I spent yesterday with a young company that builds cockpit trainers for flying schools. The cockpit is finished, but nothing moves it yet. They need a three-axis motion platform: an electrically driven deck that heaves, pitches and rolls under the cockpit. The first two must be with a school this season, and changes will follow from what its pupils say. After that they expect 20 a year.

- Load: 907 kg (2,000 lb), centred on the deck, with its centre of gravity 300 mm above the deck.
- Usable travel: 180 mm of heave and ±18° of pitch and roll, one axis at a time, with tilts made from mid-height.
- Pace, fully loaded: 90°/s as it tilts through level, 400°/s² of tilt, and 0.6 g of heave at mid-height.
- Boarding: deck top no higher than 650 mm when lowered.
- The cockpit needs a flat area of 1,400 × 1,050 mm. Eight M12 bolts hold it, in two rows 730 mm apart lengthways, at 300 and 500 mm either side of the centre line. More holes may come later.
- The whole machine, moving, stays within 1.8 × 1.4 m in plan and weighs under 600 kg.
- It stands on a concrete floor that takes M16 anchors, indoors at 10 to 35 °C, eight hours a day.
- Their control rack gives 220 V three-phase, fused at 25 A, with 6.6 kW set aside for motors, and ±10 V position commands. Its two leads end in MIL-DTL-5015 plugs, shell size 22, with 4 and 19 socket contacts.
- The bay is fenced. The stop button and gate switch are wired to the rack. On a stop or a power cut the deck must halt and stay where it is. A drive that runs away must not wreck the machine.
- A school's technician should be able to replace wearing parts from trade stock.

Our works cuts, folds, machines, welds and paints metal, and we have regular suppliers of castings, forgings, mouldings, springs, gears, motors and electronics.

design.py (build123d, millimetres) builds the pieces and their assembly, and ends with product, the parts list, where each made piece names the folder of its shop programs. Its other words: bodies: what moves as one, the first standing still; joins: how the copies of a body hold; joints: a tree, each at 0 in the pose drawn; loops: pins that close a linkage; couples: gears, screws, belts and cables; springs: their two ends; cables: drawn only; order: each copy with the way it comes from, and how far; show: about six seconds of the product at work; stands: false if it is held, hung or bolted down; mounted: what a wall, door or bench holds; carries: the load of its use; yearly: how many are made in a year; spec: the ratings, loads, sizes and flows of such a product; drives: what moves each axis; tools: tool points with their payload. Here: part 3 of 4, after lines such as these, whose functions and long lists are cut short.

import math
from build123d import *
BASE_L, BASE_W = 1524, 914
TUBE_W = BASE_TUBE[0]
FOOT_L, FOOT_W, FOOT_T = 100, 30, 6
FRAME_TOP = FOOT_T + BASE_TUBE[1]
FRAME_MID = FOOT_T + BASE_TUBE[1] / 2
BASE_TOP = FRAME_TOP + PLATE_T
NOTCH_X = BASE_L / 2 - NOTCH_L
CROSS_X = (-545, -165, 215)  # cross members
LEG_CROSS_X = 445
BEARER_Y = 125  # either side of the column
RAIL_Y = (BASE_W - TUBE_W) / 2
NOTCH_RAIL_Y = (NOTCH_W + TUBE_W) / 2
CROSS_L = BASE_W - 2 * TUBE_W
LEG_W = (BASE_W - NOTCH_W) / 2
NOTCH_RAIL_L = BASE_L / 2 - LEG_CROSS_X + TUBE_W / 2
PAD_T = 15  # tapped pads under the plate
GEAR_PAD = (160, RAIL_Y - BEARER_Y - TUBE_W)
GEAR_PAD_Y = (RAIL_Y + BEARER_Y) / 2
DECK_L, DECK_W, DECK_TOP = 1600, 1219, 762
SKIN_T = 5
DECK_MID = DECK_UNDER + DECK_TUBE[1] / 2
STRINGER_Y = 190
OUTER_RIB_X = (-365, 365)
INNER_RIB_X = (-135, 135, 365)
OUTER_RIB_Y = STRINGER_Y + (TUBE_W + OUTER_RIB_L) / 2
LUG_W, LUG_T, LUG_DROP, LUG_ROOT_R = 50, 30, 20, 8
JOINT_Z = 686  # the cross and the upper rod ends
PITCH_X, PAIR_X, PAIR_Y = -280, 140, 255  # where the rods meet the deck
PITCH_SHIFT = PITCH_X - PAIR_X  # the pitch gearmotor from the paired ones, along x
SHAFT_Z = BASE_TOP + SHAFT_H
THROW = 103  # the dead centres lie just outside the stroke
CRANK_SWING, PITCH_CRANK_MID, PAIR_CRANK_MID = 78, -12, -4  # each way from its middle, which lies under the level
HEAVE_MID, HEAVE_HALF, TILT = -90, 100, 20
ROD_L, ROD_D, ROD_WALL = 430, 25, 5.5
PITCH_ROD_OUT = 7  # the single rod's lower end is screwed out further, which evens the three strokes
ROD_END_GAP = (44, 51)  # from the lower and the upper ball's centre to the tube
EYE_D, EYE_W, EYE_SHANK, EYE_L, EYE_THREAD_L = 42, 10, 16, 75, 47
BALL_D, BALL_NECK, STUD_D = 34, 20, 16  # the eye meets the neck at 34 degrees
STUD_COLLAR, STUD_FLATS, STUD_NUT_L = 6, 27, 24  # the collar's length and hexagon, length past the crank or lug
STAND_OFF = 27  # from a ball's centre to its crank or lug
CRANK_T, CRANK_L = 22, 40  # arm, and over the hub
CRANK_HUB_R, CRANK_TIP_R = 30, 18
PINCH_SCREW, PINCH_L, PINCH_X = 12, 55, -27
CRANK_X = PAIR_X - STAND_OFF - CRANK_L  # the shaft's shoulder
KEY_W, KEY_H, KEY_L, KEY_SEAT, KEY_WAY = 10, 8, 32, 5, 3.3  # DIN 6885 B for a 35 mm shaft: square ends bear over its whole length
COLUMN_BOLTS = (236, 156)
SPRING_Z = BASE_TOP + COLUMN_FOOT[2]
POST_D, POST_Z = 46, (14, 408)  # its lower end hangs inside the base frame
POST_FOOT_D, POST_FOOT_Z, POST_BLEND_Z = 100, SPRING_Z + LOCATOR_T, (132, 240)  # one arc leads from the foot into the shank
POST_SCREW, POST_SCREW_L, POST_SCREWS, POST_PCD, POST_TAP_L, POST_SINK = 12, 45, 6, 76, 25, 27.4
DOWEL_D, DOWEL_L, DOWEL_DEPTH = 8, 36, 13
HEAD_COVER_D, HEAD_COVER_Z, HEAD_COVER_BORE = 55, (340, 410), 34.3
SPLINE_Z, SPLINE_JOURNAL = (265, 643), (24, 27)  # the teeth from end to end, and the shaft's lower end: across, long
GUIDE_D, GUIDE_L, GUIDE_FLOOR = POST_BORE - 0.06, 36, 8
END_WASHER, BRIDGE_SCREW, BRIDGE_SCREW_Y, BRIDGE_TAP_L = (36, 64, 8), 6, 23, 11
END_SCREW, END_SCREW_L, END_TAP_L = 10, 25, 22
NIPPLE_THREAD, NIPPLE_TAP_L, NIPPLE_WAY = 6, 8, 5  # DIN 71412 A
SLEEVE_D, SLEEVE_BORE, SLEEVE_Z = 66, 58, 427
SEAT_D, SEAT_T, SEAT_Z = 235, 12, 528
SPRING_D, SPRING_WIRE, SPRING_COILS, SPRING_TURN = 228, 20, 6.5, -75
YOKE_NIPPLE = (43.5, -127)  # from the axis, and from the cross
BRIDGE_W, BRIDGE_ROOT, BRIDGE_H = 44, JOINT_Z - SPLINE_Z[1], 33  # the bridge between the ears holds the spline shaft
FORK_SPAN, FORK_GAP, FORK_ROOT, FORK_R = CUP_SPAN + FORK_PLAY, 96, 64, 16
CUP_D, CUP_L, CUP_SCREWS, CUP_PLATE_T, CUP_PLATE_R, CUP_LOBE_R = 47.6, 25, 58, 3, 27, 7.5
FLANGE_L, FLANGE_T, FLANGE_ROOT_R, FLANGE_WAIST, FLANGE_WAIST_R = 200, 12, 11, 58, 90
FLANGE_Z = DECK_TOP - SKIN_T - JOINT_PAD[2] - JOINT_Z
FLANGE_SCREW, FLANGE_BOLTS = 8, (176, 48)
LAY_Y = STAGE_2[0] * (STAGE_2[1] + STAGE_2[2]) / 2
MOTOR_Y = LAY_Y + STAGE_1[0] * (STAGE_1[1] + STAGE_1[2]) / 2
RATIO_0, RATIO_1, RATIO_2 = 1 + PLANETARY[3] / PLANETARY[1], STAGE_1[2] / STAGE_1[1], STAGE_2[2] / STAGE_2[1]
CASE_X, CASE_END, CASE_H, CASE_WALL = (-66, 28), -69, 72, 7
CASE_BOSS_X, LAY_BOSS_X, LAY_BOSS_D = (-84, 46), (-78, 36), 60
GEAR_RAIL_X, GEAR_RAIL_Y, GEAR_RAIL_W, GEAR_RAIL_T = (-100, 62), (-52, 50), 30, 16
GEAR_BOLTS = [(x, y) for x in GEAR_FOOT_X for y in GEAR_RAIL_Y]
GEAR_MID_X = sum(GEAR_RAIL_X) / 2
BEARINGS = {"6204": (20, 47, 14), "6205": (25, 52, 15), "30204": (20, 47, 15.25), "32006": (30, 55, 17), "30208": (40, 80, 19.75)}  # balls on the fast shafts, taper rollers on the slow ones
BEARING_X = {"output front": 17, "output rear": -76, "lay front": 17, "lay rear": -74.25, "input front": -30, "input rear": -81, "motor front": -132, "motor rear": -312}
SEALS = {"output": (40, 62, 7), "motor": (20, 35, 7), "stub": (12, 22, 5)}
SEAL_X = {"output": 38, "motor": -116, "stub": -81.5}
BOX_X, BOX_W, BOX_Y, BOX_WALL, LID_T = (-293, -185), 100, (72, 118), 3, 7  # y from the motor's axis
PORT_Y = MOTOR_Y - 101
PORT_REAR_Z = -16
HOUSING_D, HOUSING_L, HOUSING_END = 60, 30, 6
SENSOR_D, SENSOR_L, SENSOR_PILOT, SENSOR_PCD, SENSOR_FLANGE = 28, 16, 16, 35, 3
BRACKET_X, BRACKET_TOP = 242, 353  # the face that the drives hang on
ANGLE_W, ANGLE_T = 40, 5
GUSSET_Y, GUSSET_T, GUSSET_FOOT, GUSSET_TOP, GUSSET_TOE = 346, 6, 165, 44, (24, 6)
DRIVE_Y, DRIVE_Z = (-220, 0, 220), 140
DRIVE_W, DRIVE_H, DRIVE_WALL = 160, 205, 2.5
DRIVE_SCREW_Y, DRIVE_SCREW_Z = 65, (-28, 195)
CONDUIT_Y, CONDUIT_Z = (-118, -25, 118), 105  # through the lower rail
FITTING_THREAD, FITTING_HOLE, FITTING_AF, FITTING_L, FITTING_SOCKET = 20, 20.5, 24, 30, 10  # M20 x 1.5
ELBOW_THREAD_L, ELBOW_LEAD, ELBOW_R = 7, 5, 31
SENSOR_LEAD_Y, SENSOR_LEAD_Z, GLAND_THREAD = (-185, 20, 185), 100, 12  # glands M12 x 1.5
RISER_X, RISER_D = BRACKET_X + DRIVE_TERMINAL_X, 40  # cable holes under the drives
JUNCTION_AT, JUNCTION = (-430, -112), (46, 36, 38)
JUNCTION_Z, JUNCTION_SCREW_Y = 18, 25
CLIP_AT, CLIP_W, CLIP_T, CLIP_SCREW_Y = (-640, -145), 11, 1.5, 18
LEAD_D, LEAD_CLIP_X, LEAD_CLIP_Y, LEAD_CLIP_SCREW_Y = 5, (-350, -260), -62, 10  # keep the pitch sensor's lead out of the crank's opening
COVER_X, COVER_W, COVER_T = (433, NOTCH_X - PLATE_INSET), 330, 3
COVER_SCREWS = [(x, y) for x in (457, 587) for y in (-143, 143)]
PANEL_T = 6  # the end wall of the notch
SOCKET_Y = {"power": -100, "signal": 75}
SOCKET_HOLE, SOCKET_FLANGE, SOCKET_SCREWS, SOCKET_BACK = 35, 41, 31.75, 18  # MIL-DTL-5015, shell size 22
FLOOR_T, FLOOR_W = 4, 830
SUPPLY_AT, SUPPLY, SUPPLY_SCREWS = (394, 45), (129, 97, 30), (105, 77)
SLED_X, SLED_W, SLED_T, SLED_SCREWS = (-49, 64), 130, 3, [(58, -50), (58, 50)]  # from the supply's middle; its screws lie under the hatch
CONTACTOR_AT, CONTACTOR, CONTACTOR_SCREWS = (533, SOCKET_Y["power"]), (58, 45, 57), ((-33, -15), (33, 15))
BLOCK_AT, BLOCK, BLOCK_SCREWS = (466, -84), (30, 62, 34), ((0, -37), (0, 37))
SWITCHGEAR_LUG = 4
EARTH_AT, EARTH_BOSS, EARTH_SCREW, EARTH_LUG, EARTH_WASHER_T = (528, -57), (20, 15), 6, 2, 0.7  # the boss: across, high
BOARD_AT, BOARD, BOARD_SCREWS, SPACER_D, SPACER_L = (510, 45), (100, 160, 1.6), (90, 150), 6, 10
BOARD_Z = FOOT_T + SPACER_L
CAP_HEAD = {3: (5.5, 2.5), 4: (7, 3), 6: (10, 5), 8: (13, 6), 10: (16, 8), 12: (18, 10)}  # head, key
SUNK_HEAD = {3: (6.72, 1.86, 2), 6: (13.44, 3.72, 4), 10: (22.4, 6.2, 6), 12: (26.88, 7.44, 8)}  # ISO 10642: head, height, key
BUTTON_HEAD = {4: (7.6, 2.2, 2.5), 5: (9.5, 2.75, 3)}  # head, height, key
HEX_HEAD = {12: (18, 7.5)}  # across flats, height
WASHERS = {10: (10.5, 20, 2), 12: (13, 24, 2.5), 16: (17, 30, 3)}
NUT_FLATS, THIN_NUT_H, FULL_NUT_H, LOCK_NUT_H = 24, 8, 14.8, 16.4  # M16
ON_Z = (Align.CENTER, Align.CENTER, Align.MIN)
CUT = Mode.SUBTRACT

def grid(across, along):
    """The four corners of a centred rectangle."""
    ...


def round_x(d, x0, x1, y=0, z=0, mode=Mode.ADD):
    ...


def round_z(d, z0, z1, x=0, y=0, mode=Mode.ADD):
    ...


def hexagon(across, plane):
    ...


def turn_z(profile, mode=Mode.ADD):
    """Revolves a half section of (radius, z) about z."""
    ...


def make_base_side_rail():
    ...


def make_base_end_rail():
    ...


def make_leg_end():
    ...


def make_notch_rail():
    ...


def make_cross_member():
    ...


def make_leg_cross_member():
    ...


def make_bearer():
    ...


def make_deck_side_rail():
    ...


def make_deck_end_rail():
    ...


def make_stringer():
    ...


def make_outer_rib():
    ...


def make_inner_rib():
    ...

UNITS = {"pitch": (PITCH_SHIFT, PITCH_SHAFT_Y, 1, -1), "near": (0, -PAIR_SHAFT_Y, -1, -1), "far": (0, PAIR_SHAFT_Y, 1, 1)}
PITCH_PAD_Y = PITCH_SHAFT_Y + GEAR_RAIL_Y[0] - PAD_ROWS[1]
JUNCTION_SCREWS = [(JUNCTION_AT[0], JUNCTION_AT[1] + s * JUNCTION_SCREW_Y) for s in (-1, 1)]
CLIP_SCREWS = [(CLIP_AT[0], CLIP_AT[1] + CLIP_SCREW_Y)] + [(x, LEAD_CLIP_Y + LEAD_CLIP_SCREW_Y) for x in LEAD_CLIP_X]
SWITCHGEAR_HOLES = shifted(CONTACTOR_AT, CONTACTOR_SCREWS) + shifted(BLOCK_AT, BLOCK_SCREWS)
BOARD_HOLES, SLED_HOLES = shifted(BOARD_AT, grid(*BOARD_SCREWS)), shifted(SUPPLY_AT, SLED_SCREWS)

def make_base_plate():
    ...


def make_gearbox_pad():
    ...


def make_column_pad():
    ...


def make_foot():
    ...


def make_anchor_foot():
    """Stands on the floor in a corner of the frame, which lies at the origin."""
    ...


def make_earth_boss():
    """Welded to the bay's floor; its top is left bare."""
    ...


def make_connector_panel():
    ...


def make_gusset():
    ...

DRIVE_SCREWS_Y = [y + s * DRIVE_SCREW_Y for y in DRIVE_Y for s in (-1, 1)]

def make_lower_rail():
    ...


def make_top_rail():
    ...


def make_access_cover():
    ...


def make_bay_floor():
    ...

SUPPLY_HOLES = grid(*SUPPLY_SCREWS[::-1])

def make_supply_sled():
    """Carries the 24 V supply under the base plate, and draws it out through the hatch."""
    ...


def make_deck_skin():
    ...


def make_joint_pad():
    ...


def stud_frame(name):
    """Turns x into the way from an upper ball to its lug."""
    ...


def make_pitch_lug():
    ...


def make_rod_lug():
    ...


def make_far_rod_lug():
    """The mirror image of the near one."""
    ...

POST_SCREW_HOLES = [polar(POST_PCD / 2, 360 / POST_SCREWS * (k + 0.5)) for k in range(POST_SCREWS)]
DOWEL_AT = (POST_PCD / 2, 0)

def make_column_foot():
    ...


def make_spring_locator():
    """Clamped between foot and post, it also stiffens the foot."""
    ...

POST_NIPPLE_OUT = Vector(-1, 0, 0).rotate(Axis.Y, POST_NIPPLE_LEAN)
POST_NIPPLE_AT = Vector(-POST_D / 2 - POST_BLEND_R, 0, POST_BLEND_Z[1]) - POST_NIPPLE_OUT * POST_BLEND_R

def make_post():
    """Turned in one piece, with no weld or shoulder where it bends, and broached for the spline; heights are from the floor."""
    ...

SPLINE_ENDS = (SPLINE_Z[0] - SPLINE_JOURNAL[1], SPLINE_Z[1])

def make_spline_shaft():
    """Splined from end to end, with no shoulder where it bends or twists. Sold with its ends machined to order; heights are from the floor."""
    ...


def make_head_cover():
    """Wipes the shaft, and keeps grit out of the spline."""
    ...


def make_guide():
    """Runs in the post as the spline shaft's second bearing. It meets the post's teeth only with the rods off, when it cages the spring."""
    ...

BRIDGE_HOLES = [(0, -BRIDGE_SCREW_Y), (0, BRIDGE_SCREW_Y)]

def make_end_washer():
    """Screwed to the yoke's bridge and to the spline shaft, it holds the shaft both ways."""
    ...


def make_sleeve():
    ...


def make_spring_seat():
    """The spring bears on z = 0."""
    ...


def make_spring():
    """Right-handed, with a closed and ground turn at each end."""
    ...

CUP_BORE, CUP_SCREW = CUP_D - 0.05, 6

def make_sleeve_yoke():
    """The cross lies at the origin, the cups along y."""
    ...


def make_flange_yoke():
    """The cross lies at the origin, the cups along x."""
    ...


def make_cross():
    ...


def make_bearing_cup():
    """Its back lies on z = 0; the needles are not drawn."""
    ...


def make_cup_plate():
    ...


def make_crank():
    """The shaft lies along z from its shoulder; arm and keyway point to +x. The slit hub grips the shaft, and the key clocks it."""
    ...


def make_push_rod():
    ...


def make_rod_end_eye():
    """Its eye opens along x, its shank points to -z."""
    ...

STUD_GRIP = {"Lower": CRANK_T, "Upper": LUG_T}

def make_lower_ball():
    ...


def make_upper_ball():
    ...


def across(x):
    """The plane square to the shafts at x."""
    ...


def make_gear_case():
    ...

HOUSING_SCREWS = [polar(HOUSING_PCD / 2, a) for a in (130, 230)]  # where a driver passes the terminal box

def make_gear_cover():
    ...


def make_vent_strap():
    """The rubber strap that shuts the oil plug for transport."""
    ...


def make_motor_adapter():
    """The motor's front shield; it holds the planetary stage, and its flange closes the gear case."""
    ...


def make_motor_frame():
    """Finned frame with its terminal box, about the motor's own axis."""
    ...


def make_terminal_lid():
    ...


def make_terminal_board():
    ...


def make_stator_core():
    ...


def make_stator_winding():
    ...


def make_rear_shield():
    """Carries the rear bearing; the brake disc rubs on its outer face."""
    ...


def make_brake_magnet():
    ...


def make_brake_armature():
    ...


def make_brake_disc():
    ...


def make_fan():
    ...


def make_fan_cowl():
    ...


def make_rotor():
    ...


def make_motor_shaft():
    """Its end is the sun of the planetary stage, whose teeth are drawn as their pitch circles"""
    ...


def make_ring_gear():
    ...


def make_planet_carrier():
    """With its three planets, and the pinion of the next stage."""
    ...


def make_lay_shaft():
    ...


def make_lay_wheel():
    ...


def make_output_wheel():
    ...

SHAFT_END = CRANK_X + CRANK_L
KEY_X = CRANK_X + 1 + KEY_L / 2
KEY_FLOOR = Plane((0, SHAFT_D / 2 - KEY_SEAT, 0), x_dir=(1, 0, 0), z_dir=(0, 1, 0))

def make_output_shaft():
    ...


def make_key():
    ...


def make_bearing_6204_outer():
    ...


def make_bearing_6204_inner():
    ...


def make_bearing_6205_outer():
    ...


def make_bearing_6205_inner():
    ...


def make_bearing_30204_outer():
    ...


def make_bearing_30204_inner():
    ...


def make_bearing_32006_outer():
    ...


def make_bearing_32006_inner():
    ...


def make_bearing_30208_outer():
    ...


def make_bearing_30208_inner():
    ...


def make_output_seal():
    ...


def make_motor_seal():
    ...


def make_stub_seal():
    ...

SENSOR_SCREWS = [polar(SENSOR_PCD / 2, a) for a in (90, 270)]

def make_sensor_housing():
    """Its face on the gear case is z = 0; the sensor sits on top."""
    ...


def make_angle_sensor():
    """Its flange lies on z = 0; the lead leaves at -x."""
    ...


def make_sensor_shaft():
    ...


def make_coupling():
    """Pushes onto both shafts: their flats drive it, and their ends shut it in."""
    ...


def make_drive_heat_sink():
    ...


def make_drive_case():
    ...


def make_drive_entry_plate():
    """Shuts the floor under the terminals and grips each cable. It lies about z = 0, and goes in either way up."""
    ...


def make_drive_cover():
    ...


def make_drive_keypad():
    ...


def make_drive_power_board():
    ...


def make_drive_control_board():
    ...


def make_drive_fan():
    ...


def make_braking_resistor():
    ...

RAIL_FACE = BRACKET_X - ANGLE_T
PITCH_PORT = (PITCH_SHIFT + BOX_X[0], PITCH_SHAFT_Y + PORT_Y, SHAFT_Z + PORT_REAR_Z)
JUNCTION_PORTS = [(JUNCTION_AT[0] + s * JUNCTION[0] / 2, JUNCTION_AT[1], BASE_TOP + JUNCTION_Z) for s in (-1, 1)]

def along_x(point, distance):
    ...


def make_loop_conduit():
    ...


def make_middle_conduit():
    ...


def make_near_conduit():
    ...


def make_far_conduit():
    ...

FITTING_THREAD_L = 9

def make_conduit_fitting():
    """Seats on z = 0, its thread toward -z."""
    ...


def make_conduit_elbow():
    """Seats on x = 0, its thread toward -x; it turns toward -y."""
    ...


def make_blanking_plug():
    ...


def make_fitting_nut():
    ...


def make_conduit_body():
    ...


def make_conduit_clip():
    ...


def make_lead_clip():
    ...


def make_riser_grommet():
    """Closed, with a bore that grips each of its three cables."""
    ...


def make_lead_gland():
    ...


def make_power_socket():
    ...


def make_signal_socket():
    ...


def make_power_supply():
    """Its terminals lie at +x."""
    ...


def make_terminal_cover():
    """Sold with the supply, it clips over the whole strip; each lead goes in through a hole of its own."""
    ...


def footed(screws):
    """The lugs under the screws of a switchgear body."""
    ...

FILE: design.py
def make_contactor():
    long, wide, high = CONTACTOR
    with BuildPart() as contactor:
        Box(long - 2, wide, high - 12, align=ON_Z)
        Box(long - 28, wide, high, align=ON_Z)
        with Locations((0, 0, high - 12)), GridLocations(long - 15, 8.6, 2, 5):
            Cylinder(3, 8, mode=CUT)  # terminal screws
        footed(CONTACTOR_SCREWS)
    return contactor.part


def make_distribution_block():
    long, wide, high = BLOCK
    with BuildPart() as terminals:
        Box(long, wide, high, align=ON_Z)
        with Locations((0, 0, high)), GridLocations(7, 15, 4, 4):
            Cylinder(2.5, 8, mode=CUT)  # terminal screws
        footed(BLOCK_SCREWS)
    return terminals.part


def make_earth_terminal():
    with BuildPart() as ring:
        with BuildSketch():
            Circle(6)
            Rectangle(13, 5, align=(Align.MIN, Align.CENTER))
            Circle(3.2, mode=CUT)
        extrude(amount=EARTH_LUG)
        round_x(6, 11, 21, 0, 3)
    return ring.part


def make_earth_washer():
    with BuildPart() as ring:
        with BuildSketch():
            Circle(5.5)
            Circle(3.2, mode=CUT)
            with PolarLocations(5.5, 8):
                Rectangle(2.2, 1.6, mode=CUT)  # teeth
        extrude(amount=EARTH_WASHER_T)
    return ring.part


def make_interface_board():
    with BuildPart() as board:
        with BuildSketch():
            Rectangle(*BOARD[:2])
            with Locations(*grid(*BOARD_SCREWS)):
                Circle(1.6, mode=CUT)
        extrude(amount=BOARD[2])
    return board.part


def make_board_spacer():
    with BuildPart() as spacer:
        round_z(SPACER_D, 0, SPACER_L)
        round_z(3.2, 0, SPACER_L, mode=CUT)
    return spacer.part


# ================================================================ screws, nuts and washers
def shank(d, length):
    return [(0, -length), (0.4 * d, -length), (d / 2, 0.1 * d - length), (d / 2, 0)]


def cap_screw(d, length):
    head, key = CAP_HEAD[d]
    with BuildPart() as screw:
        turn_z(shank(d, length) + [(head / 2, 0), (head / 2, 0.9 * d), (head / 2 - 0.1 * d, d), (0, d)])
        extrude(hexagon(key, Plane.XY.offset(d)), amount=-0.55 * d, mode=CUT)
    return screw.part

def button_screw(d, length):
    head, high, key = BUTTON_HEAD[d]
    with BuildPart() as screw:
        turn_z(shank(d, length) + [(head / 2, 0), (head / 2, 0.15 * high), (0.42 * head, 0.55 * high), (0.22 * head, high), (0, high)])
        extrude(hexagon(key, Plane.XY.offset(high)), amount=-0.6 * high, mode=CUT)
    return screw.part


def hex_head(flats, high):
    """A hexagon with its corners bevelled."""
    extrude(hexagon(flats, Plane.XY), amount=high)
    turn_z([(flats / 2, high), (flats, high - flats / 3), (flats, high)], CUT)


def hex_bolt(d, length):
    with BuildPart() as bolt:
        hex_head(*HEX_HEAD[d])
        turn_z(shank(d, length) + [(0, 0)])
    return bolt.part


def washer(d):
    bore, outside, thick = WASHERS[d]
    with BuildPart() as ring:
        round_z(outside, 0, thick)
        round_z(bore, 0, thick, mode=CUT)
    return ring.part


def sunk_screw(d, length):
    head, high, key = SUNK_HEAD[d]
    with BuildPart() as screw:
        turn_z(shank(d, length)[:-1] + [(d / 2, -high), (head / 2, 0), (0, 0)])
        extrude(hexagon(key, Plane.XY), amount=-0.7 * high, mode=CUT)
    return screw.part


def jam_nut(high):
    with BuildPart() as nut:
        hex_head(NUT_FLATS, high)
        round_z(EYE_SHANK, 0, high, mode=CUT)
    return nut.part


def make_joint_nut():
    r = NUT_FLATS / 2
    with BuildPart() as nut:
        hex_head(NUT_FLATS, 12.5)
        turn_z([(0, 12), (r - 0.5, 12), (r - 2.5, LOCK_NUT_H), (0, LOCK_NUT_H)])
        round_z(STUD_D, 0, LOCK_NUT_H, mode=CUT)
    return nut.part


def make_dowel():
    with BuildPart() as dowel:
        round_z(DOWEL_D, 0, DOWEL_L)
        chamfer(dowel.edges().filter_by(GeomType.CIRCLE), 0.8)
    return dowel.part


def make_grease_nipple():
    r = NIPPLE_THREAD / 2
    with BuildPart() as nipple:
        extrude(hexagon(7, Plane.XY), amount=3)
        turn_z(shank(NIPPLE_THREAD, 5.5) + [(r, 3), (2.45, 4.4), (2.45, 5.8), (3.25, 6.8), (3.25, 7.9), (1.6, 10.5), (0, 10.5)])
        round_z(2.5, -5.5, 3, mode=CUT)
    return nipple.part


# ================================================================ where things stand
UP, DOWN, EAST, WEST, NORTH, SOUTH = (0, 0, 1), (0, 0, -1), (1, 0, 0), (-1, 0, 0), (0, 1, 0), (0, -1, 0)
SIDES = (-1, 1)


def facing(origin, z_dir, x_dir=None):
    return Location(Plane(origin=origin, x_dir=x_dir, z_dir=z_dir))


def lying(x, y, z, turn=0):
    return Location((x, y, z), (0, 0, turn))


class Leg:
    """One gearmotor with its crank and rod, whose lower end is screwed `out` further; `bolt` points from the upper ball to its lug."""

    def __init__(self, name, deck_y, middle, out=0):
        shift, shaft_y, side, self.points = UNITS[name]
        self.name, self.middle, self.gap = name, middle, ROD_END_GAP[0] + out
        reach, rise = self.points * (deck_y - shaft_y), JOINT_Z - SHAFT_Z
        self.angle = math.degrees(math.asin((THROW**2 + reach**2 + rise**2 - (ROD_L + out)**2) / (2 * THROW * math.hypot(reach, rise))) - math.atan2(reach, rise))
        turn = (self.angle if self.points > 0 else 180 - self.angle) - 90 * (1 - side)
        self.case = Location((shift, shaft_y, SHAFT_Z), (90 * (1 - side), 0, 0))
        self.cover = self.case * Location((sum(CASE_X) * (1 - side) / 2, 0, 0), (0, 90 * (1 - side), 0))  # a case that is turned over has its cover turned back, so that the breather stays above the oil
        self.motor = self.case * Pos(0, MOTOR_Y, 0)
        self.output = self.case * Rot(turn, 0, 0)
        self.lay = self.case * Pos(0, LAY_Y, 0) * Rot(-turn * RATIO_2, 0, 0)
        self.carrier = self.motor * Rot(turn * RATIO_2 * RATIO_1, 0, 0)
        self.rotor = self.motor * Rot(turn * RATIO_2 * RATIO_1 * RATIO_0, 0, 0)
        self.crank = self.output * Location(across(CRANK_X))
        self.to_key, self.to_pinch = ((self.crank * Pos(way)).position - self.crank.position for way in (EAST, NORTH))
        self.housing = self.case * facing((CASE_BOSS_X[0], 0, 0), WEST, NORTH)
        self.bolts = [(shift + x, shaft_y + side * y) for x, y in GEAR_BOLTS]
        self.pin = (self.output * Pos(PAIR_X, THROW, 0)).position
        self.top = Vector(shift + PAIR_X, deck_y, JOINT_Z)
        self.stud = Pos(self.top) * stud_frame(name)
        self.bolt = (self.stud * Pos(EAST)).position - self.top
        way = (self.top - self.pin).normalized()
        self.lower_eye = facing(self.pin, -way, EAST)
        self.upper_eye = facing(self.top, way, self.bolt - way * self.bolt.dot(way))
        self.rod = facing(self.pin + way * self.gap, way, EAST)


LEGS = [Leg("pitch", 0, PITCH_CRANK_MID, PITCH_ROD_OUT), Leg("near", -PAIR_Y, PAIR_CRANK_MID), Leg("far", PAIR_Y, PAIR_CRANK_MID)]
ROD_JOINTS = [(g.pin, Vector(WEST), STAND_OFF + CRANK_T) for g in LEGS] + [(g.top, g.bolt, STAND_OFF + LUG_T) for g in LEGS]  # centre, the way to the crank or lug, and how far to its back
CROSS_AT = Pos(0, 0, JOINT_Z)
CUPS = [CROSS_AT * facing(Vector(way) * FORK_SPAN / 2, way, side) for way, side in ((SOUTH, EAST), (NORTH, EAST), (WEST, NORTH), (EAST, NORTH))]
DRIVES = [Pos(BRACKET_X, y, DRIVE_Z) for y in DRIVE_Y]
SOCKETS = {name: facing((NOTCH_X, y, FRAME_MID), EAST, NORTH) for name, y in SOCKET_Y.items()}
FOOT_X = BASE_L / 2 - FOOT_L / 2 - 10
FEET = [lying(x, s * y, 0, turn) for x, y, turn in ((-FOOT_X, RAIL_Y, 0), (FOOT_X, RAIL_Y, 0), (CROSS_X[1], GEAR_PAD_Y, 90), (0, BEARER_Y, 0), (PAIR_X, RAIL_Y, 0)) for s in SIDES]
ANCHOR_FEET = [lying(CROSS_X[1] - TUBE_W / 2, PITCH_PAD_Y - GEAR_PAD[1] / 2, 0, 90), *[lying(CROSS_X[2] - TUBE_W / 2, s * CROSS_L / 2, 0, 135 + 45 * s) for s in SIDES]]
SLED = Pos(*SUPPLY_AT, FOOT_T)
EARTH_TOP = FOOT_T + EARTH_BOSS[1]

if __name__ == "__main__":
    base_side_rail, base_end_rail, leg_end, notch_rail = make_base_side_rail(), make_base_end_rail(), make_leg_end(), make_notch_rail()
    cross_member, leg_cross_member, bearer, gearbox_pad, foot, gusset = make_cross_member(), make_leg_cross_member(), make_bearer(), make_gearbox_pad(), make_foot(), make_gusset()
    deck_side_rail, deck_end_rail, stringer, outer_rib, inner_rib = make_deck_side_rail(), make_deck_end_rail(), make_stringer(), make_outer_rib(), make_inner_rib()

    def copies_of(piece, places):
        return [place * piece for place in places]

    cases, motors, outputs, lays, carriers, rotors, cranks = ([getattr(g, frame) for g in LEGS] for frame in ("case", "motor", "output", "lay", "carrier", "rotor", "crank"))

    def reversed_seat(place, size, y=0):
        """The seat of a bearing that faces -x."""
        return facing((BEARING_X[place] + BEARINGS[size][2], y, 0), DOWN, WEST)

    seats_6204 = [place * Pos(BEARING_X[seat], 0, 0) for place in motors for seat in ("motor rear", "input front")]
    seats_6205 = [place * Pos(BEARING_X[seat], 0, 0) for place in motors for seat in ("motor front", "input rear")]
    seats_30204 = [place * seat for place in cases for seat in (Pos(BEARING_X["lay front"], LAY_Y, 0), reversed_seat("lay rear", "30204", LAY_Y))]
    seats_32006 = [place * reversed_seat("output rear", "32006") for place in cases]
    seats_30208 = [place * Pos(BEARING_X["output front"], 0, 0) for place in cases]
    bridge, guide = CROSS_AT * Pos(0, 0, -BRIDGE_ROOT), Pos(0, 0, SPLINE_Z[0] - GUIDE_L)
    sensors = [g.housing * Pos(0, 0, HOUSING_L) for g in LEGS]
    front_port, rear_port = (BOX_X[1], PORT_Y, 0), (BOX_X[0], PORT_Y, PORT_REAR_Z)
    rail_ports = [(RAIL_FACE, y, CONDUIT_Z) for y in CONDUIT_Y]
    assembly = Compound(children=[
        *[lying(0, s * RAIL_Y, FRAME_MID, 90 + 90 * s) * base_side_rail for s in SIDES],  # Base side rail
        lying((TUBE_W - BASE_L) / 2, 0, FRAME_MID, -90) * base_end_rail,  # Base end rail-1
        *[lying((BASE_L - TUBE_W) / 2, s * (BASE_W - LEG_W) / 2, FRAME_MID, 90) * leg_end for s in SIDES],  # Leg end
        *[Location(((BASE_L - NOTCH_RAIL_L) / 2, s * NOTCH_RAIL_Y, FRAME_MID), (90 - 90 * s, 0, 0)) * notch_rail for s in SIDES],  # Notch rail
        *[lying(x, 0, FRAME_MID, 90) * cross_member for x in CROSS_X],  # Cross member
        *[lying(LEG_CROSS_X, s * (RAIL_Y + NOTCH_RAIL_Y) / 2, FRAME_MID, 90) * leg_cross_member for s in SIDES],  # Leg cross member
        *[lying(sum(CROSS_X[1:]) / 2, s * BEARER_Y, FRAME_MID) * bearer for s in SIDES],  # Bearer
        *[lying(sum(CROSS_X[:2]) / 2, PITCH_PAD_Y + s * (GEAR_PAD[1] + TUBE_W) / 2, FRAME_MID) * bearer for s in SIDES],  # Bearer
        Pos(PITCH_SHIFT + GEAR_MID_X, PITCH_PAD_Y, FRAME_TOP - PAD_T) * gearbox_pad,  # Gearbox pad-1
        *[lying(GEAR_MID_X, s * GEAR_PAD_Y, FRAME_TOP - PAD_T, 90 - 90 * s) * gearbox_pad for s in SIDES],  # Gearbox pad
        Pos(0, 0, FRAME_TOP - PAD_T) * make_column_pad(),  # Column pad-1
        facing((NOTCH_X - PANEL_T, 0, FRAME_MID), EAST, NORTH) * make_connector_panel(),  # Connector panel-1
        Pos(0, 0, FRAME_TOP) * make_base_plate(),  # Base plate-1
        *copies_of(foot, FEET),  # Foot
        *copies_of(make_anchor_foot(), ANCHOR_FEET),  # Anchor foot
        lying(BRACKET_X, 0, BASE_TOP, 90) * make_lower_rail(),  # Lower rail-1
        lying(BRACKET_X, 0, BRACKET_TOP - ANGLE_W, 90) * make_top_rail(),  # Top rail-1
        *[facing((BRACKET_X, s * GUSSET_Y + GUSSET_T / 2, BASE_TOP), SOUTH, EAST) * gusset for s in SIDES],  # Gusset
        Pos(0, 0, BASE_TOP) * make_access_cover(),  # Access cover-1
        *copies_of(button_screw(5, 10), [Pos(x, y, BASE_TOP + COVER_T) for x, y in COVER_SCREWS]),  # Cover screw

        Pos(0, 0, FOOT_T - FLOOR_T) * make_bay_floor(),  # Bay floor-1
        *copies_of(make_board_spacer(), [Pos(x, y, FOOT_T) for x, y in BOARD_HOLES]),  # Board spacer
        Pos(*BOARD_AT, BOARD_Z) * make_interface_board(),  # Interface board-1
        *copies_of(cap_screw(3, 16), [Pos(x, y, BOARD_Z + BOARD[2]) for x, y in BOARD_HOLES]),  # Board screw
        SLED * make_supply_sled(),  # Supply sled-1
        SLED * lying(0, 0, SLED_T, -90) * make_power_supply(),  # Power supply-1
        SLED * lying(0, 0, SLED_T, -90) * make_terminal_cover(),  # Terminal cover-1
        *copies_of(sunk_screw(3, 6), [SLED * facing((x, y, 0), DOWN) for x, y in SUPPLY_HOLES]),  # Supply screw
        *copies_of(cap_screw(3, 6), [SLED * Pos(x, y, SLED_T) for x, y in SLED_SCREWS]),  # Sled screw
        Pos(*CONTACTOR_AT, FOOT_T) * make_contactor(),  # Contactor-1
        Pos(*BLOCK_AT, FOOT_T) * make_distribution_block(),  # Distribution block-1
        *copies_of(button_screw(4, 8), [Pos(x, y, FOOT_T + SWITCHGEAR_LUG) for x, y in SWITCHGEAR_HOLES]),  # Switchgear screw
        Pos(*EARTH_AT, FOOT_T) * make_earth_boss(),  # Earth boss-1
        Pos(*EARTH_AT, EARTH_TOP) * make_earth_washer(),  # Earth washer-1
        lying(*EARTH_AT, EARTH_TOP + EARTH_WASHER_T, 180) * make_earth_terminal(),  # Earth terminal-1
        Pos(*EARTH_AT, EARTH_TOP + EARTH_WASHER_T + EARTH_LUG) * cap_screw(EARTH_SCREW, 12),  # Earth screw-1
        SOCKETS["power"] * make_power_socket(),  # Power socket-1
        SOCKETS["signal"] * make_signal_socket(),  # Signal socket-1
        *copies_of(cap_screw(3, 8), [place * Pos(u, v, 3) for place in SOCKETS.values() for u, v in grid(SOCKET_SCREWS, SOCKET_SCREWS)]),  # Socket screw
        *copies_of(make_riser_grommet(), [Pos(RISER_X, y, FRAME_TOP) for y in DRIVE_Y]),  # Riser grommet
        *copies_of(make_lead_gland(), [facing((BRACKET_X, y, SENSOR_LEAD_Z), EAST) for y in SENSOR_LEAD_Y]),  # Lead gland

        *copies_of(make_drive_heat_sink(), DRIVES),  # Drive heat sink
        *copies_of(make_drive_case(), DRIVES),  # Drive case
        *copies_of(make_drive_entry_plate(), [place * Location((0, 0, DRIVE_WALL / 2), (turn, 0, 0)) for place, turn in zip(DRIVES, (180, 0, 0))]),  # Drive entry plate
        *copies_of(make_drive_cover(), DRIVES),  # Drive cover
        *copies_of(make_drive_keypad(), DRIVES),  # Drive keypad
        *copies_of(make_drive_power_board(), DRIVES),  # Drive power board
        *copies_of(make_drive_control_board(), DRIVES),  # Drive control board
        *copies_of(make_drive_fan(), DRIVES),  # Drive fan
        *copies_of(make_braking_resistor(), DRIVES),  # Braking resistor
        *copies_of(button_screw(5, 12), [facing((RAIL_FACE, y, DRIVE_Z + z), WEST) for y in DRIVE_SCREWS_Y for z in DRIVE_SCREW_Z]),  # Drive screw

        *copies_of(make_gear_case(), cases),  # Gear case
        *copies_of(make_gear_cover(), [g.cover for g in LEGS]),  # Gear cover
        *copies_of(make_vent_strap(), [g.cover for g in LEGS]),  # Vent strap
        *copies_of(make_motor_adapter(), cases),  # Motor adapter
        *copies_of(make_motor_frame(), motors),  # Motor frame
        *copies_of(make_terminal_lid(), motors),  # Terminal lid
        *copies_of(make_terminal_board(), motors),  # Terminal board
        *copies_of(make_stator_core(), motors),  # Stator core
        *copies_of(make_stator_winding(), motors),  # Stator winding
        *copies_of(make_rear_shield(), motors),  # Rear shield
        *copies_of(make_brake_magnet(), motors),  # Brake magnet
        *copies_of(make_brake_armature(), motors),  # Brake armature
        *copies_of(make_fan_cowl(), motors),  # Fan cowl
        *copies_of(make_motor_shaft(), rotors),  # Motor shaft
        *copies_of(make_rotor(), rotors),  # Rotor
        *copies_of(make_brake_disc(), rotors),  # Brake disc
        *copies_of(make_fan(), rotors),  # Fan
        *copies_of(make_ring_gear(), motors),  # Ring gear
        *copies_of(make_planet_carrier(), carriers),  # Planet carrier
        *copies_of(make_lay_shaft(), lays),  # Lay shaft
        *copies_of(make_lay_wheel(), lays),  # Lay wheel
        *copies_of(make_output_shaft(), outputs),  # Output shaft
        *copies_of(make_output_wheel(), outputs),  # Output wheel
        *copies_of(make_bearing_6204_outer(), seats_6204),  # Bearing 6204 outer
        *copies_of(make_bearing_6204_inner(), seats_6204),  # Bearing 6204 inner
        *copies_of(make_bearing_6205_outer(), seats_6205),  # Bearing 6205 outer
        *copies_of(make_bearing_6205_inner(), seats_6205),  # Bearing 6205 inner
        *copies_of(make_bearing_30204_outer(), seats_30204),  # Bearing 30204 outer
        *copies_of(make_bearing_30204_inner(), seats_30204),  # Bearing 30204 inner
        *copies_of(make_bearing_32006_outer(), seats_32006),  # Bearing 32006 outer
        *copies_of(make_bearing_32006_inner(), seats_32006),  # Bearing 32006 inner
        *copies_of(make_bearing_30208_outer(), seats_30208),  # Bearing 30208 outer
        *copies_of(make_bearing_30208_inner(), seats_30208),  # Bearing 30208 inner
        *copies_of(make_output_seal(), [place * facing((SEAL_X["output"] + SEALS["output"][2], 0, 0), DOWN, WEST) for place in cases]),  # Output seal
        *copies_of(make_motor_seal(), [place * Pos(SEAL_X["motor"], 0, 0) for place in motors]),  # Motor seal
        *copies_of(make_stub_seal(), [place * Pos(SEAL_X["stub"], 0, 0) for place in cases]),  # Stub seal
        *copies_of(washer(10), [Pos(x, y, BASE_TOP + GEAR_RAIL_T) for g in LEGS for x, y in g.bolts]),  # Washer M10
        *copies_of(cap_screw(10, 35), [Pos(x, y, BASE_TOP + GEAR_RAIL_T + WASHERS[10][2]) for g in LEGS for x, y in g.bolts]),  # Gearbox screw

        *copies_of(make_coupling(), outputs),  # Coupling
        *copies_of(make_sensor_housing(), [g.housing for g in LEGS]),  # Sensor housing
        *copies_of(cap_screw(4, 35), [place * Pos(x, y, 0) for place in sensors for x, y in HOUSING_SCREWS]),  # Housing screw
        *copies_of(make_angle_sensor(), sensors),  # Angle sensor
        *copies_of(make_sensor_shaft(), outputs),  # Sensor shaft
        *copies_of(cap_screw(3, 8), [place * Pos(x, y, SENSOR_FLANGE) for place in sensors for x, y in SENSOR_SCREWS]),  # Sensor screw

        *copies_of(make_key(), [place * Location(KEY_FLOOR) * Pos(KEY_X, 0, 0) for place in outputs]),  # Key
        *copies_of(make_crank(), cranks),  # Crank
        *copies_of(cap_screw(PINCH_SCREW, PINCH_L), [place * facing((PINCH_X, CRANK_HUB_R, CRANK_L / 2), NORTH) for place in cranks]),  # Pinch screw
        *copies_of(make_push_rod(), [g.rod for g in LEGS]),  # Push rod
        *copies_of(make_rod_end_eye(), [g.lower_eye for g in LEGS]),  # Lower rod end
        *copies_of(make_rod_end_eye(), [g.upper_eye for g in LEGS]),  # Upper rod end
        *copies_of(jam_nut(THIN_NUT_H), [g.lower_eye * Pos(0, 0, -g.gap) for g in LEGS]),  # Lower jam nut
        *copies_of(jam_nut(FULL_NUT_H), [g.upper_eye * Pos(0, 0, -ROD_END_GAP[1]) for g in LEGS]),  # Upper jam nut
        *copies_of(make_lower_ball(), [facing(g.pin, UP, WEST) for g in LEGS]),  # Lower ball
        *copies_of(make_upper_ball(), [g.stud for g in LEGS]),  # Upper ball
        *copies_of(washer(STUD_D), [facing(centre + way * back, way) for centre, way, back in ROD_JOINTS]),  # Washer M16
        *copies_of(make_joint_nut(), [facing(centre + way * (back + WASHERS[STUD_D][2]), way) for centre, way, back in ROD_JOINTS]),  # Joint nut

        Pos(0, 0, BASE_TOP) * make_column_foot(),  # Column foot-1
        Pos(0, 0, SPRING_Z) * make_spring_locator(),  # Spring locator-1
        Location() * make_post(),  # Post-1
        Pos(*DOWEL_AT, POST_FOOT_Z + DOWEL_DEPTH - DOWEL_L) * make_dowel(),  # Dowel-1
        *copies_of(sunk_screw(POST_SCREW, POST_SCREW_L), [facing((x, y, BASE_TOP + (POST_SINK - SUNK_HEAD[POST_SCREW][0]) / 2), DOWN) for x, y in POST_SCREW_HOLES]),  # Post screw
        *copies_of(make_grease_nipple(), [facing(POST_NIPPLE_AT, POST_NIPPLE_OUT), CROSS_AT * facing((0, -YOKE_NIPPLE[0], YOKE_NIPPLE[1]), SOUTH)]),  # Grease nipple
        Pos(0, 0, HEAD_COVER_Z[0]) * make_head_cover(),  # Head cover-1
        *copies_of(washer(12), [Pos(x, y, SPRING_Z) for x, y in grid(*COLUMN_BOLTS)]),  # Washer M12
        *copies_of(hex_bolt(12, 35), [Pos(x, y, SPRING_Z + WASHERS[12][2]) for x, y in grid(*COLUMN_BOLTS)]),  # Column bolt
        lying(0, 0, SPRING_Z, SPRING_TURN) * make_spring(),  # Spring-1
        Location() * make_spline_shaft(),  # Spline shaft-1
        guide * make_guide(),  # Guide-1
        Pos(0, 0, SLEEVE_Z) * make_sleeve(),  # Sleeve-1
        Pos(0, 0, SEAT_Z) * make_spring_seat(),  # Spring seat-1
        CROSS_AT * make_sleeve_yoke(),  # Sleeve yoke-1
        bridge * make_end_washer(),  # End washer-1
        *copies_of(sunk_screw(END_SCREW, END_SCREW_L), [bridge * Pos(0, 0, END_WASHER[2]), guide * Rot(180, 0, 0)]),  # End screw
        *copies_of(sunk_screw(BRIDGE_SCREW, 16), [bridge * Pos(x, y, END_WASHER[2]) for x, y in BRIDGE_HOLES]),  # Bridge screw
        CROSS_AT * make_cross(),  # Cross-1
        *copies_of(make_bearing_cup(), CUPS),  # Bearing cup
        *copies_of(make_cup_plate(), CUPS),  # Cup plate
        *copies_of(cap_screw(CUP_SCREW, 16), [place * Pos(s * CUP_SCREWS / 2, 0, CUP_PLATE_T) for place in CUPS for s in SIDES]),  # Cup screw
        CROSS_AT * make_flange_yoke(),  # Flange yoke-1
        *copies_of(cap_screw(FLANGE_SCREW, 20), [facing((x, y, JOINT_Z + FLANGE_Z - FLANGE_T), DOWN) for x, y in grid(*FLANGE_BOLTS)]),  # Flange screw

        *[lying(0, s * (DECK_W - TUBE_W) / 2, DECK_MID, 90 + 90 * s) * deck_side_rail for s in SIDES],  # Deck side rail
        *[lying(s * (DECK_L - TUBE_W) / 2, 0, DECK_MID, 90 * s) * deck_end_rail for s in SIDES],  # Deck end rail
        *[lying(0, s * STRINGER_Y, DECK_MID) * stringer for s in SIDES],  # Stringer
        *[lying(x, s * OUTER_RIB_Y, DECK_MID, 90 * s) * outer_rib for s in SIDES for x in OUTER_RIB_X],  # Outer rib
        *[lying(x, 0, DECK_MID, 90) * inner_rib for x in INNER_RIB_X],  # Inner rib
        Pos(0, 0, JOINT_Z + FLANGE_Z) * make_joint_pad(),  # Joint pad-1
        Pos(0, 0, DECK_TOP - SKIN_T) * make_deck_skin(),  # Deck skin-1
        Pos(LEGS[0].top) * make_pitch_lug(),  # Pitch lug-1
        Pos(LEGS[1].top) * make_rod_lug(),  # Rod lug-1
        Pos(LEGS[2].top) * make_far_rod_lug(),  # Far rod lug-1

        *copies_of(make_conduit_fitting(), [facing(port, WEST) for port in rail_ports + [PITCH_PORT, JUNCTION_PORTS[0]]] + [facing(JUNCTION_PORTS[1], EAST)]),  # Conduit fitting
        *copies_of(make_fitting_nut(), [facing(along_x(port, ANGLE_T), EAST) for port in rail_ports]),  # Fitting nut
        *copies_of(make_conduit_elbow(), [place * Pos(front_port) for place in cases[1:]]),  # Conduit elbow
        *copies_of(make_blanking_plug(), [cases[0] * facing(front_port, EAST)] + [place * facing(rear_port, WEST) for place in cases[1:]]),  # Blanking plug
        Pos(*JUNCTION_AT, BASE_TOP) * make_conduit_body(),  # Conduit body-1
        Pos(*CLIP_AT, BASE_TOP) * make_conduit_clip(),  # Conduit clip-1
        *copies_of(make_lead_clip(), [Pos(x, LEAD_CLIP_Y, BASE_TOP) for x in LEAD_CLIP_X]),  # Lead clip

        *copies_of(button_screw(5, 8), [Pos(x, y, BASE_TOP + 2 * CLIP_T) for x, y in JUNCTION_SCREWS + CLIP_SCREWS]),  # Conduit screw
        Location() * make_loop_conduit(),  # Loop conduit-1
        Location() * make_middle_conduit(),  # Middle conduit-1
        Location() * make_near_conduit(),  # Near conduit-1
        Location() * make_far_conduit(),  # Far conduit-1
    ])


# ================================================================ the product
def named(piece, *numbers):
    return [f"{piece}-{n}" for n in numbers]


def every(piece, count):
    return named(piece, *range(1, count + 1))


def share(piece, leg, each):
    """The copies of a piece that belong to one of the three legs."""
    return named(piece, *range(each * leg - each + 1, each * leg + 1))


def made(name, material, finish):
    return {name: {"folder": name.lower().replace(" ", "_"), "material": material, "finish": finish}}


def bought(unit, material, finish, grams, threads=()):
    return {"bought": unit, "material": material, "finish": finish, "grams": grams, **({"threads": list(threads)} if threads else {})}


def thread(d, pitch, start, end, male=False, **more):
    return {"male": male, "d": d, "pitch": pitch, "from": list(start), "to": list(end), **more}


S235, S355 = "mild steel S235", "structural steel S355"
BLACK, SLATE, SILVER, IVORY = "#1c1d20 paint", "#2e333b paint", "#9b9b9a paint", "#dedcd6 plastic"
GEARMOTOR = "geared induction motor 2.2 kW 230 V 8.5 A 1730 rpm, 12.1 N m, 30 peak, planetary and helical gearbox 44.5:1 rated 950 N m, 1400 peak, 17 kN overhung, brake 20 N m 24 V, IP65"
DRIVE = "vector motor drive 2.2 kW, 3 x 230 V, 10 A, 20 A peak, with position loop, power signal, quick stop, safe torque off, ready contact and braking resistor"
SENSOR = "absolute angle sensor, Hall effect, 5 V, 0.5 to 4.5 V, programmable zero and span, shaft 6"
ROD_END = "studded rod end M16, male, {}-hand, stud M16 x {} of class 10.9, 34 degrees, 17 kN on the stud"
SPLINE = "splined shaft DIN 5480 W 34 x 1.5 x 21, 42CrMo4, induction hardened and ground, ends machined to order"
POWER_SUPPLY = "enclosed power supply 230 V to 24 V 108 W, fused, 129 x 97 x 30, with terminal cover"
CUP = "sealed needle bearing cup 47.6 with two-screw plate"
CONDUIT = "flexible steel conduit 19 x 14{}, cut to length"

BEARING_GRAMS = {"6204": (75, 31), "6205": (88, 40), "30204": (46, 78), "32006": (55, 115), "30208": (139, 281)}  # outer and inner ring
GEARMOTOR_PARTS = {  # material, finish, grams, threads
    "Gear case": ("cast iron", SILVER, 10900, [thread(4, 0.7, (CASE_BOSS_X[0], y, z), (CASE_BOSS_X[0] + 8, y, z)) for y, z in HOUSING_SCREWS]),
    "Gear cover": ("cast iron", SILVER, 580),
    "Vent strap": ("rubber NBR", "#8e3a28 rubber", 2),
    "Motor adapter": ("cast iron", SILVER, 4660),
    "Motor frame": ("aluminium", SILVER, 1810, [thread(FITTING_THREAD, 1.5, (x, PORT_Y - MOTOR_Y, z), (x + 8 * s, PORT_Y - MOTOR_Y, z)) for x, z, s in ((BOX_X[0], PORT_REAR_Z, 1), (BOX_X[1], 0, -1))]),
    "Terminal lid": ("aluminium", SILVER, 115),
    "Terminal board": ("bakelite", "brown plastic", 90),
    "Stator core": ("electrical steel", "steel", 6740),
    "Stator winding": ("copper", "copper", 2400),
    "Rear shield": ("cast iron", SILVER, 1050),
    "Brake magnet": ("steel", "zinc steel", 2800),
    "Brake armature": ("steel", "blackened steel", 550),
    "Fan cowl": ("steel", SILVER, 510),
    "Motor shaft": ("case-hardening steel 16MnCr5", "steel", 1260),
    "Rotor": ("electrical steel", "aluminium", 4250),
    "Brake disc": ("aluminium", "black paint", 200),
    "Fan": ("PP", "black plastic", 30),
    "Ring gear": ("alloy steel 42CrMo4", "steel", 250),
    "Planet carrier": ("case-hardening steel 16MnCr5", "steel", 580),
    "Lay shaft": ("case-hardening steel 16MnCr5", "steel", 655),
    "Lay wheel": ("case-hardening steel 16MnCr5", "steel", 1025),
    "Output shaft": ("alloy steel 42CrMo4", "steel", 1690, [thread(END_SCREW, 1.5, (SHAFT_END, 0, 0), (SHAFT_END - END_TAP_L, 0, 0))]),
    "Output wheel": ("case-hardening steel 16MnCr5", "steel", 2815),
    **{f"Bearing {size} {ring}": ("bearing steel 100Cr6", "steel", grams) for size, pair in BEARING_GRAMS.items() for ring, grams in zip(("outer", "inner"), pair)},
    "Output seal": ("rubber NBR", "black rubber", 14),
    "Motor seal": ("rubber NBR", "black rubber", 6),
    "Stub seal": ("rubber NBR", "black rubber", 3),
}
DRIVE_PARTS = {
    "Drive heat sink": ("aluminium", "#55575a paint", 1480, [thread(5, 0.8, (0, s * DRIVE_SCREW_Y, z), (6, s * DRIVE_SCREW_Y, z)) for s in SIDES for z in DRIVE_SCREW_Z]),
    "Drive case": ("PC-ABS V0", IVORY, 170),
    "Drive entry plate": ("PC-ABS V0", "dark grey plastic", 30),
    "Drive cover": ("PC-ABS V0", IVORY, 190),
    "Drive keypad": ("PC-ABS V0", "dark grey plastic", 40),
    "Drive power board": ("FR4", "green plastic", 720),
    "Drive control board": ("FR4", "green plastic", 110),
    "Drive fan": ("PBT-GF30", "black plastic", 45),
    "Braking resistor": ("aluminium", "aluminium", 220),
}
STANDARD = {
    "Cover screw": "ISO7380 M5x10", "Board screw": "ISO4762 M3x16", "Supply screw": "ISO10642 M3x6", "Sled screw": "ISO4762 M3x6", "Earth screw": "ISO4762 M6x12",
    "Switchgear screw": "ISO7380 M4x8", "Socket screw": "ISO4762 M3x8", "Drive screw": "ISO7380 M5x12", "Washer M10": "ISO7089 M10", "Gearbox screw": "ISO4762 M10x35",
    "Housing screw": "ISO4762 M4x35", "Sensor screw": "ISO4762 M3x8", "End screw": "ISO10642 M10x25", "Pinch screw": "ISO4762 M12x55", "Upper jam nut": "ISO4032 M16",
    "Washer M12": "ISO7089 M12", "Washer M16": "ISO7089 M16", "Column bolt": "ISO4017 M12x35", "Post screw": "ISO10642 M12x45", "Dowel": "ISO2338 8x36",
    "Cup screw": "ISO4762 M6x16", "Flange screw": "ISO4762 M8x20", "Conduit screw": "ISO7380 M5x8", "Lead gland": "GLAND M12", "Bridge screw": "ISO10642 M6x16",
}
BLACK_SCREWS = ("Cover screw", "Drive screw", "Cup screw", "Flange screw", "End screw", "Bridge screw")

pieces = {}
for name in ("Base side rail", "Base end rail", "Leg end", "Notch rail", "Cross member", "Leg cross member", "Bearer", "Bay floor", "Connector panel", "Base plate", "Foot",
             "Anchor foot", "Earth boss", "Lower rail", "Top rail", "Gusset", "Access cover"):
    pieces |= made(name, S235, BLACK)
for name in ("Deck side rail", "Deck end rail", "Joint pad", "Deck skin"):
    pieces |= made(name, S235, SLATE)
for name in ("Stringer", "Outer rib", "Inner rib", "Pitch lug", "Rod lug", "Far rod lug"):
    pieces |= made(name, S355, SLATE)
pieces |= made("Gearbox pad", S355, BLACK) | made("Column pad", S355, BLACK)
for name in ("Column foot", "Spring locator", "Sleeve", "Spring seat", "Sleeve yoke", "Flange yoke", "Push rod"):
    pieces |= made(name, S355, "#26282c paint")
pieces |= made("Post", "alloy steel 42CrMo4", "#26282c paint") | made("Crank", "alloy steel 42CrMo4", BLACK)  # both from quenched and tempered stock
pieces |= made("Head cover", "acetal (POM)", "#0f568a plastic") | made("Guide", "phosphor bronze", "bronze")
pieces |= made("Spring", "spring steel", "#4a4b4e paint") | made("End washer", S355, "blackened steel")
pieces |= made("Sensor housing", "aluminium 6061-T6", BLACK)
pieces |= made("Supply sled", "galvanised steel DX51D", "zinc steel") | made("Interface board", "FR4", "green")
pieces |= {name: bought(GEARMOTOR, *part) for name, part in GEARMOTOR_PARTS.items()} | {name: bought(DRIVE, *part) for name, part in DRIVE_PARTS.items()}
pieces |= {name: {"bought": size, **({"finish": "blackened steel"} if name in BLACK_SCREWS else {})} for name, size in STANDARD.items()}
for end, hand, grams in (("Lower", "left", 256), ("Upper", "right", 268)):
    unit, tip = ROD_END.format(hand, STUD_GRIP[end] + STUD_NUT_L), STAND_OFF + STUD_GRIP[end] + STUD_NUT_L
    pieces[f"{end} rod end"] = bought(unit, "alloy steel 42CrMo4", "zinc steel", 122, [thread(EYE_SHANK, 2, (0, 0, -EYE_L), (0, 0, EYE_THREAD_L - EYE_L), True, hand=hand)])
    pieces[f"{end} ball"] = bought(unit, "alloy steel 42CrMo4", "zinc steel", grams, [thread(STUD_D, 2, (tip, 0, 0), (tip - STUD_NUT_L - 2, 0, 0), True)])
for name, sheath, finish, grams in (("Loop", "", "zinc steel", 200), ("Middle", ", sheathed", "#2b2c2e plastic", 230), ("Near", ", sheathed", "#4a4b4d plastic", 160), ("Far", ", sheathed", "#2b2c2e plastic", 160)):
    pieces[f"{name} conduit"] = bought(CONDUIT.format(sheath) + f" for the {name.lower()} run", "galvanised steel", finish, grams) | {"flexible": True}
pieces |= {
    "Lower jam nut": bought("thin nut ISO 4035 M16, left-hand", "steel", "zinc steel", 18, [thread(EYE_SHANK, 2, (0, 0, 0), (0, 0, THIN_NUT_H), hand="left")]),
    "Joint nut": bought("all-metal lock nut ISO 7042 M16, full height, class 10", "steel", "zinc steel", 33, [thread(STUD_D, 2, (0, 0, 0), (0, 0, LOCK_NUT_H))]),
    "Key": bought(f"parallel key DIN6885 B {KEY_W} x {KEY_H} x {KEY_L}, 42CrMo4 quenched and tempered", "alloy steel 42CrMo4", "steel", 20),
    "Spline shaft": bought(SPLINE, "alloy steel 42CrMo4", "steel", 2490, [thread(END_SCREW, 1.5, (0, 0, end), (0, 0, end + way * END_TAP_L)) for end, way in zip(SPLINE_ENDS, (1, -1))]),
    "Grease nipple": bought("straight hydraulic grease fitting, thread M6 x 1", "steel", "zinc steel", 3.1, [thread(NIPPLE_THREAD, 1, (0, 0, 0), (0, 0, -5.5), True)]),
    "Cross": bought("universal joint cross, 135 over the cups, forged and case-hardened", "case-hardening steel 16MnCr5", "blackened steel", 1660),
    "Bearing cup": bought(CUP, "bearing steel 100Cr6", "blackened steel", 225),
    "Cup plate": bought(CUP, "steel", "#85868a paint", 70),
    "Angle sensor": bought(SENSOR, "aluminium", "aluminium", 35),
    "Sensor shaft": bought(SENSOR, "stainless steel 303", "steel", 6),
    "Coupling": bought("flexible shaft coupling 16 x 23, push-on, D bores 6", "acetal (POM)", "black plastic", 6),
    "Power supply": bought(POWER_SUPPLY, "aluminium", "aluminium", 340, [thread(3, 0.5, (x, y, 0), (x, y, 4)) for x, y in grid(*SUPPLY_SCREWS)]),
    "Terminal cover": bought(POWER_SUPPLY, "PC-ABS V0", "black plastic", 6),
    "Contactor": bought("contactor, 3 poles, 400 V 32 A, with mirror contact, coil 24 V DC 3 W", "PA6-GF30 V0", "grey plastic", 230),
    "Distribution block": bought("distribution block, 4 poles, 500 V 40 A", "PA6 V0", "grey plastic", 110),
    "Earth terminal": bought("tubular cable lug for an M6 stud, 6 mm2, tinned", "copper", "tin", 4),
    "Earth washer": bought("toothed lock washer DIN 6797 A, 6.4 x 11 x 0.7", "spring steel", "zinc steel", 0.3),
    "Power socket": bought("mains inlet socket, box-mount MS3102 22-22, 4 pins, 500 V 46 A", "aluminium", "#4b4f3a paint", 60),
    "Signal socket": bought("box-mount connector MS3102 22-14, 19 pins, 13 A", "aluminium", "#4b4f3a paint", 55),
    "Riser grommet": bought("closed rubber grommet for a 40 mm hole, 6 mm panel, pierced for cables of 9, 7 and 5", "rubber EPDM", "black rubber", 14),
    "Conduit fitting": bought("straight conduit fitting M20 x 1.5 with nut and ferrule", "brass", "nickel", 60, [thread(FITTING_THREAD, 1.5, (0, 0, 0), (0, 0, -FITTING_THREAD_L), True)]),
    "Conduit elbow": bought("swept conduit elbow M20 x 1.5, swivelling, with nut and ferrule", "brass", "nickel", 95, [thread(FITTING_THREAD, 1.5, (0, 0, 0), (-ELBOW_THREAD_L, 0, 0), True)]),
    "Blanking plug": bought("blanking plug M20 x 1.5", "brass", "nickel", 16, [thread(FITTING_THREAD, 1.5, (0, 0, 0), (0, 0, -7), True)]),
    "Fitting nut": bought("hex lock nut M20x1.5, 24 across flats, 3 high", "brass", "nickel", 5.3, [thread(FITTING_THREAD, 1.5, (0, 0, 0), (0, 0, 3))]),
    "Conduit body": bought("die-cast through box for conduit, two ports M20 x 1.5", "aluminium", "aluminium", 90,
                           [thread(FITTING_THREAD, 1.5, (s * JUNCTION[0] / 2, 0, JUNCTION_Z), (s * (JUNCTION[0] / 2 - 10), 0, JUNCTION_Z)) for s in SIDES]),
    "Conduit clip": bought("nylon P-clip 19 mm, M5", "PA6", "white plastic", 2),
    "Lead clip": bought("nylon P-clip 5 mm, M5", "PA6", "black plastic", 1),
    "Board spacer": bought("aluminium round spacer M3 x 10, plain, outside 6", "aluminium", "aluminium", 0.5),
}


def inside_gearmotor(n):
    """The copies of gearmotor n, by the body that carries them."""
    turning = {
        "rotor": [f"{p}-{n}" for p in ("Motor shaft", "Rotor", "Brake disc", "Fan")] + [f"Bearing {size} inner-{2 * n - 1}" for size in ("6204", "6205")],
        "carrier": [f"Planet carrier-{n}"] + [f"Bearing {size} inner-{2 * n}" for size in ("6204", "6205")],
        "lay": [f"Lay shaft-{n}", f"Lay wheel-{n}", *share("Bearing 30204 inner", n, 2)],
        "crank": [f"Output shaft-{n}", f"Output wheel-{n}", f"Bearing 30208 inner-{n}", f"Bearing 32006 inner-{n}"],
    }
    moving = {copy.rpartition("-")[0] for copies in turning.values() for copy in copies}
    twice = [f"Bearing {size} outer" for size in ("6204", "6205", "30204")]
    still = [copy for p in GEARMOTOR_PARTS if p not in moving for copy in share(p, n, 2 if p in twice else 1)]
    return turning | {"base": still}


def put(copies, way, travel):
    return {"put": [copies] if isinstance(copies, str) else copies, "from": [round(v, 5) for v in way], "travel": travel}


def put_by(copies, *moves):
    """The moves lead from the copies' place outward."""
    return {"put": [copies] if isinstance(copies, str) else copies, "path": [[round(v, 3) for v in move] for move in moves]}


def one_by_one(copies, way, travel):
    return [put(copy, way, travel) for copy in copies]


def cup_in(n, way):
    return [put([f"Bearing cup-{n}", f"Cup plate-{n}"], way, 50), put(share("Cup screw", n, 2), way, 25)]


def joined(kind, hub, *others):
    return [[copy, hub, kind] for group in others for copy in ([group] if isinstance(group, str) else group)]


DECK_FRAME = every("Deck side rail", 2) + every("Deck end rail", 2) + every("Stringer", 2) + every("Outer rib", 4) + every("Inner rib", 3)
BASE_FRAME = every("Base side rail", 2) + ["Base end rail-1"] + every("Leg end", 2) + every("Notch rail", 2) + every("Cross member", 3) + every("Leg cross member", 2) + every("Bearer", 4)

LUGS = ["Pitch lug-1", "Rod lug-1", "Far rod lug-1"]

bodies = {
    "base": [],
    "slider": ["Spline shaft-1", "Guide-1", "End washer-1", *every("End screw", 2), *every("Bridge screw", 2), "Sleeve-1", "Spring seat-1", "Sleeve yoke-1", "Grease nipple-2",
               *every("Bearing cup", 2), *every("Cup plate", 2), *every("Cup screw", 4)],
    "cross": ["Cross-1"],
    "deck": [*DECK_FRAME, "Joint pad-1", "Deck skin-1", *LUGS, "Flange yoke-1", *every("Flange screw", 4), *named("Bearing cup", 3, 4), *named("Cup plate", 3, 4),
             *named("Cup screw", 5, 6, 7, 8), *every("Upper ball", 3), *named("Washer M16", 4, 5, 6), *named("Joint nut", 4, 5, 6)],
}
# Full heave, full pitch and full roll are each had alone, the tilts about mid-stroke. The duty is 907 kg at 500 degrees a second squared with its centre 300 high, and at 300 with it 600 high.
# The cranks' dead centres bound the deck at -193 and +15 of heave, 30 degrees of pitch and 25 of roll, whatever the three cranks do.
# There it clears the pitch motor by 9, the yokes clear each other, and a rod end swivels 33 of its 34 degrees; the column runs free from -200 to +73. So the deck needs no stop.
# The duty asks 14.6 kN of a rod, and 3.3 kN sideways of the column; it twists the column by 280 N m in roll and 500 in pitch, or 770 with the payload 100 off centre.
# At mid-stroke that is 190 MPa of bending in post and spline shaft (240 and 300 at the top), 130 of shear in the shaft, 35 and 90 on the teeth in post and yoke, and 95 at a lug's root.
# A stop on the brakes alone asks up to 17 kN, 7.6 kN and 1500 N m: 460 MPa of bending and 260 of shear, where the post yields at 650 and the shaft at 900.
# Each stud, drawn up to 100 kN, keeps its collar seated to 17 kN. The duty lifts an anchor by 1 kN, and that stop by 9.
MID_STROKE = {"heave": HEAVE_MID}
joints = [
    {"name": "heave", "type": "slide", "on": "base", "moves": "slider", "at": [0, 0, POST_Z[1]], "axis": UP, "range": [HEAVE_MID - HEAVE_HALF, HEAVE_MID + HEAVE_HALF]},
    {"name": "pitch", "type": "hinge", "on": "slider", "moves": "cross", "at": [0, 0, JOINT_Z], "axis": NORTH, "range": [-TILT, TILT], "after": MID_STROKE},
    {"name": "roll", "type": "hinge", "on": "cross", "moves": "deck", "at": [0, 0, JOINT_Z], "axis": EAST, "range": [-TILT, TILT], "after": MID_STROKE},
]
loops, couples, drives = [], [], []
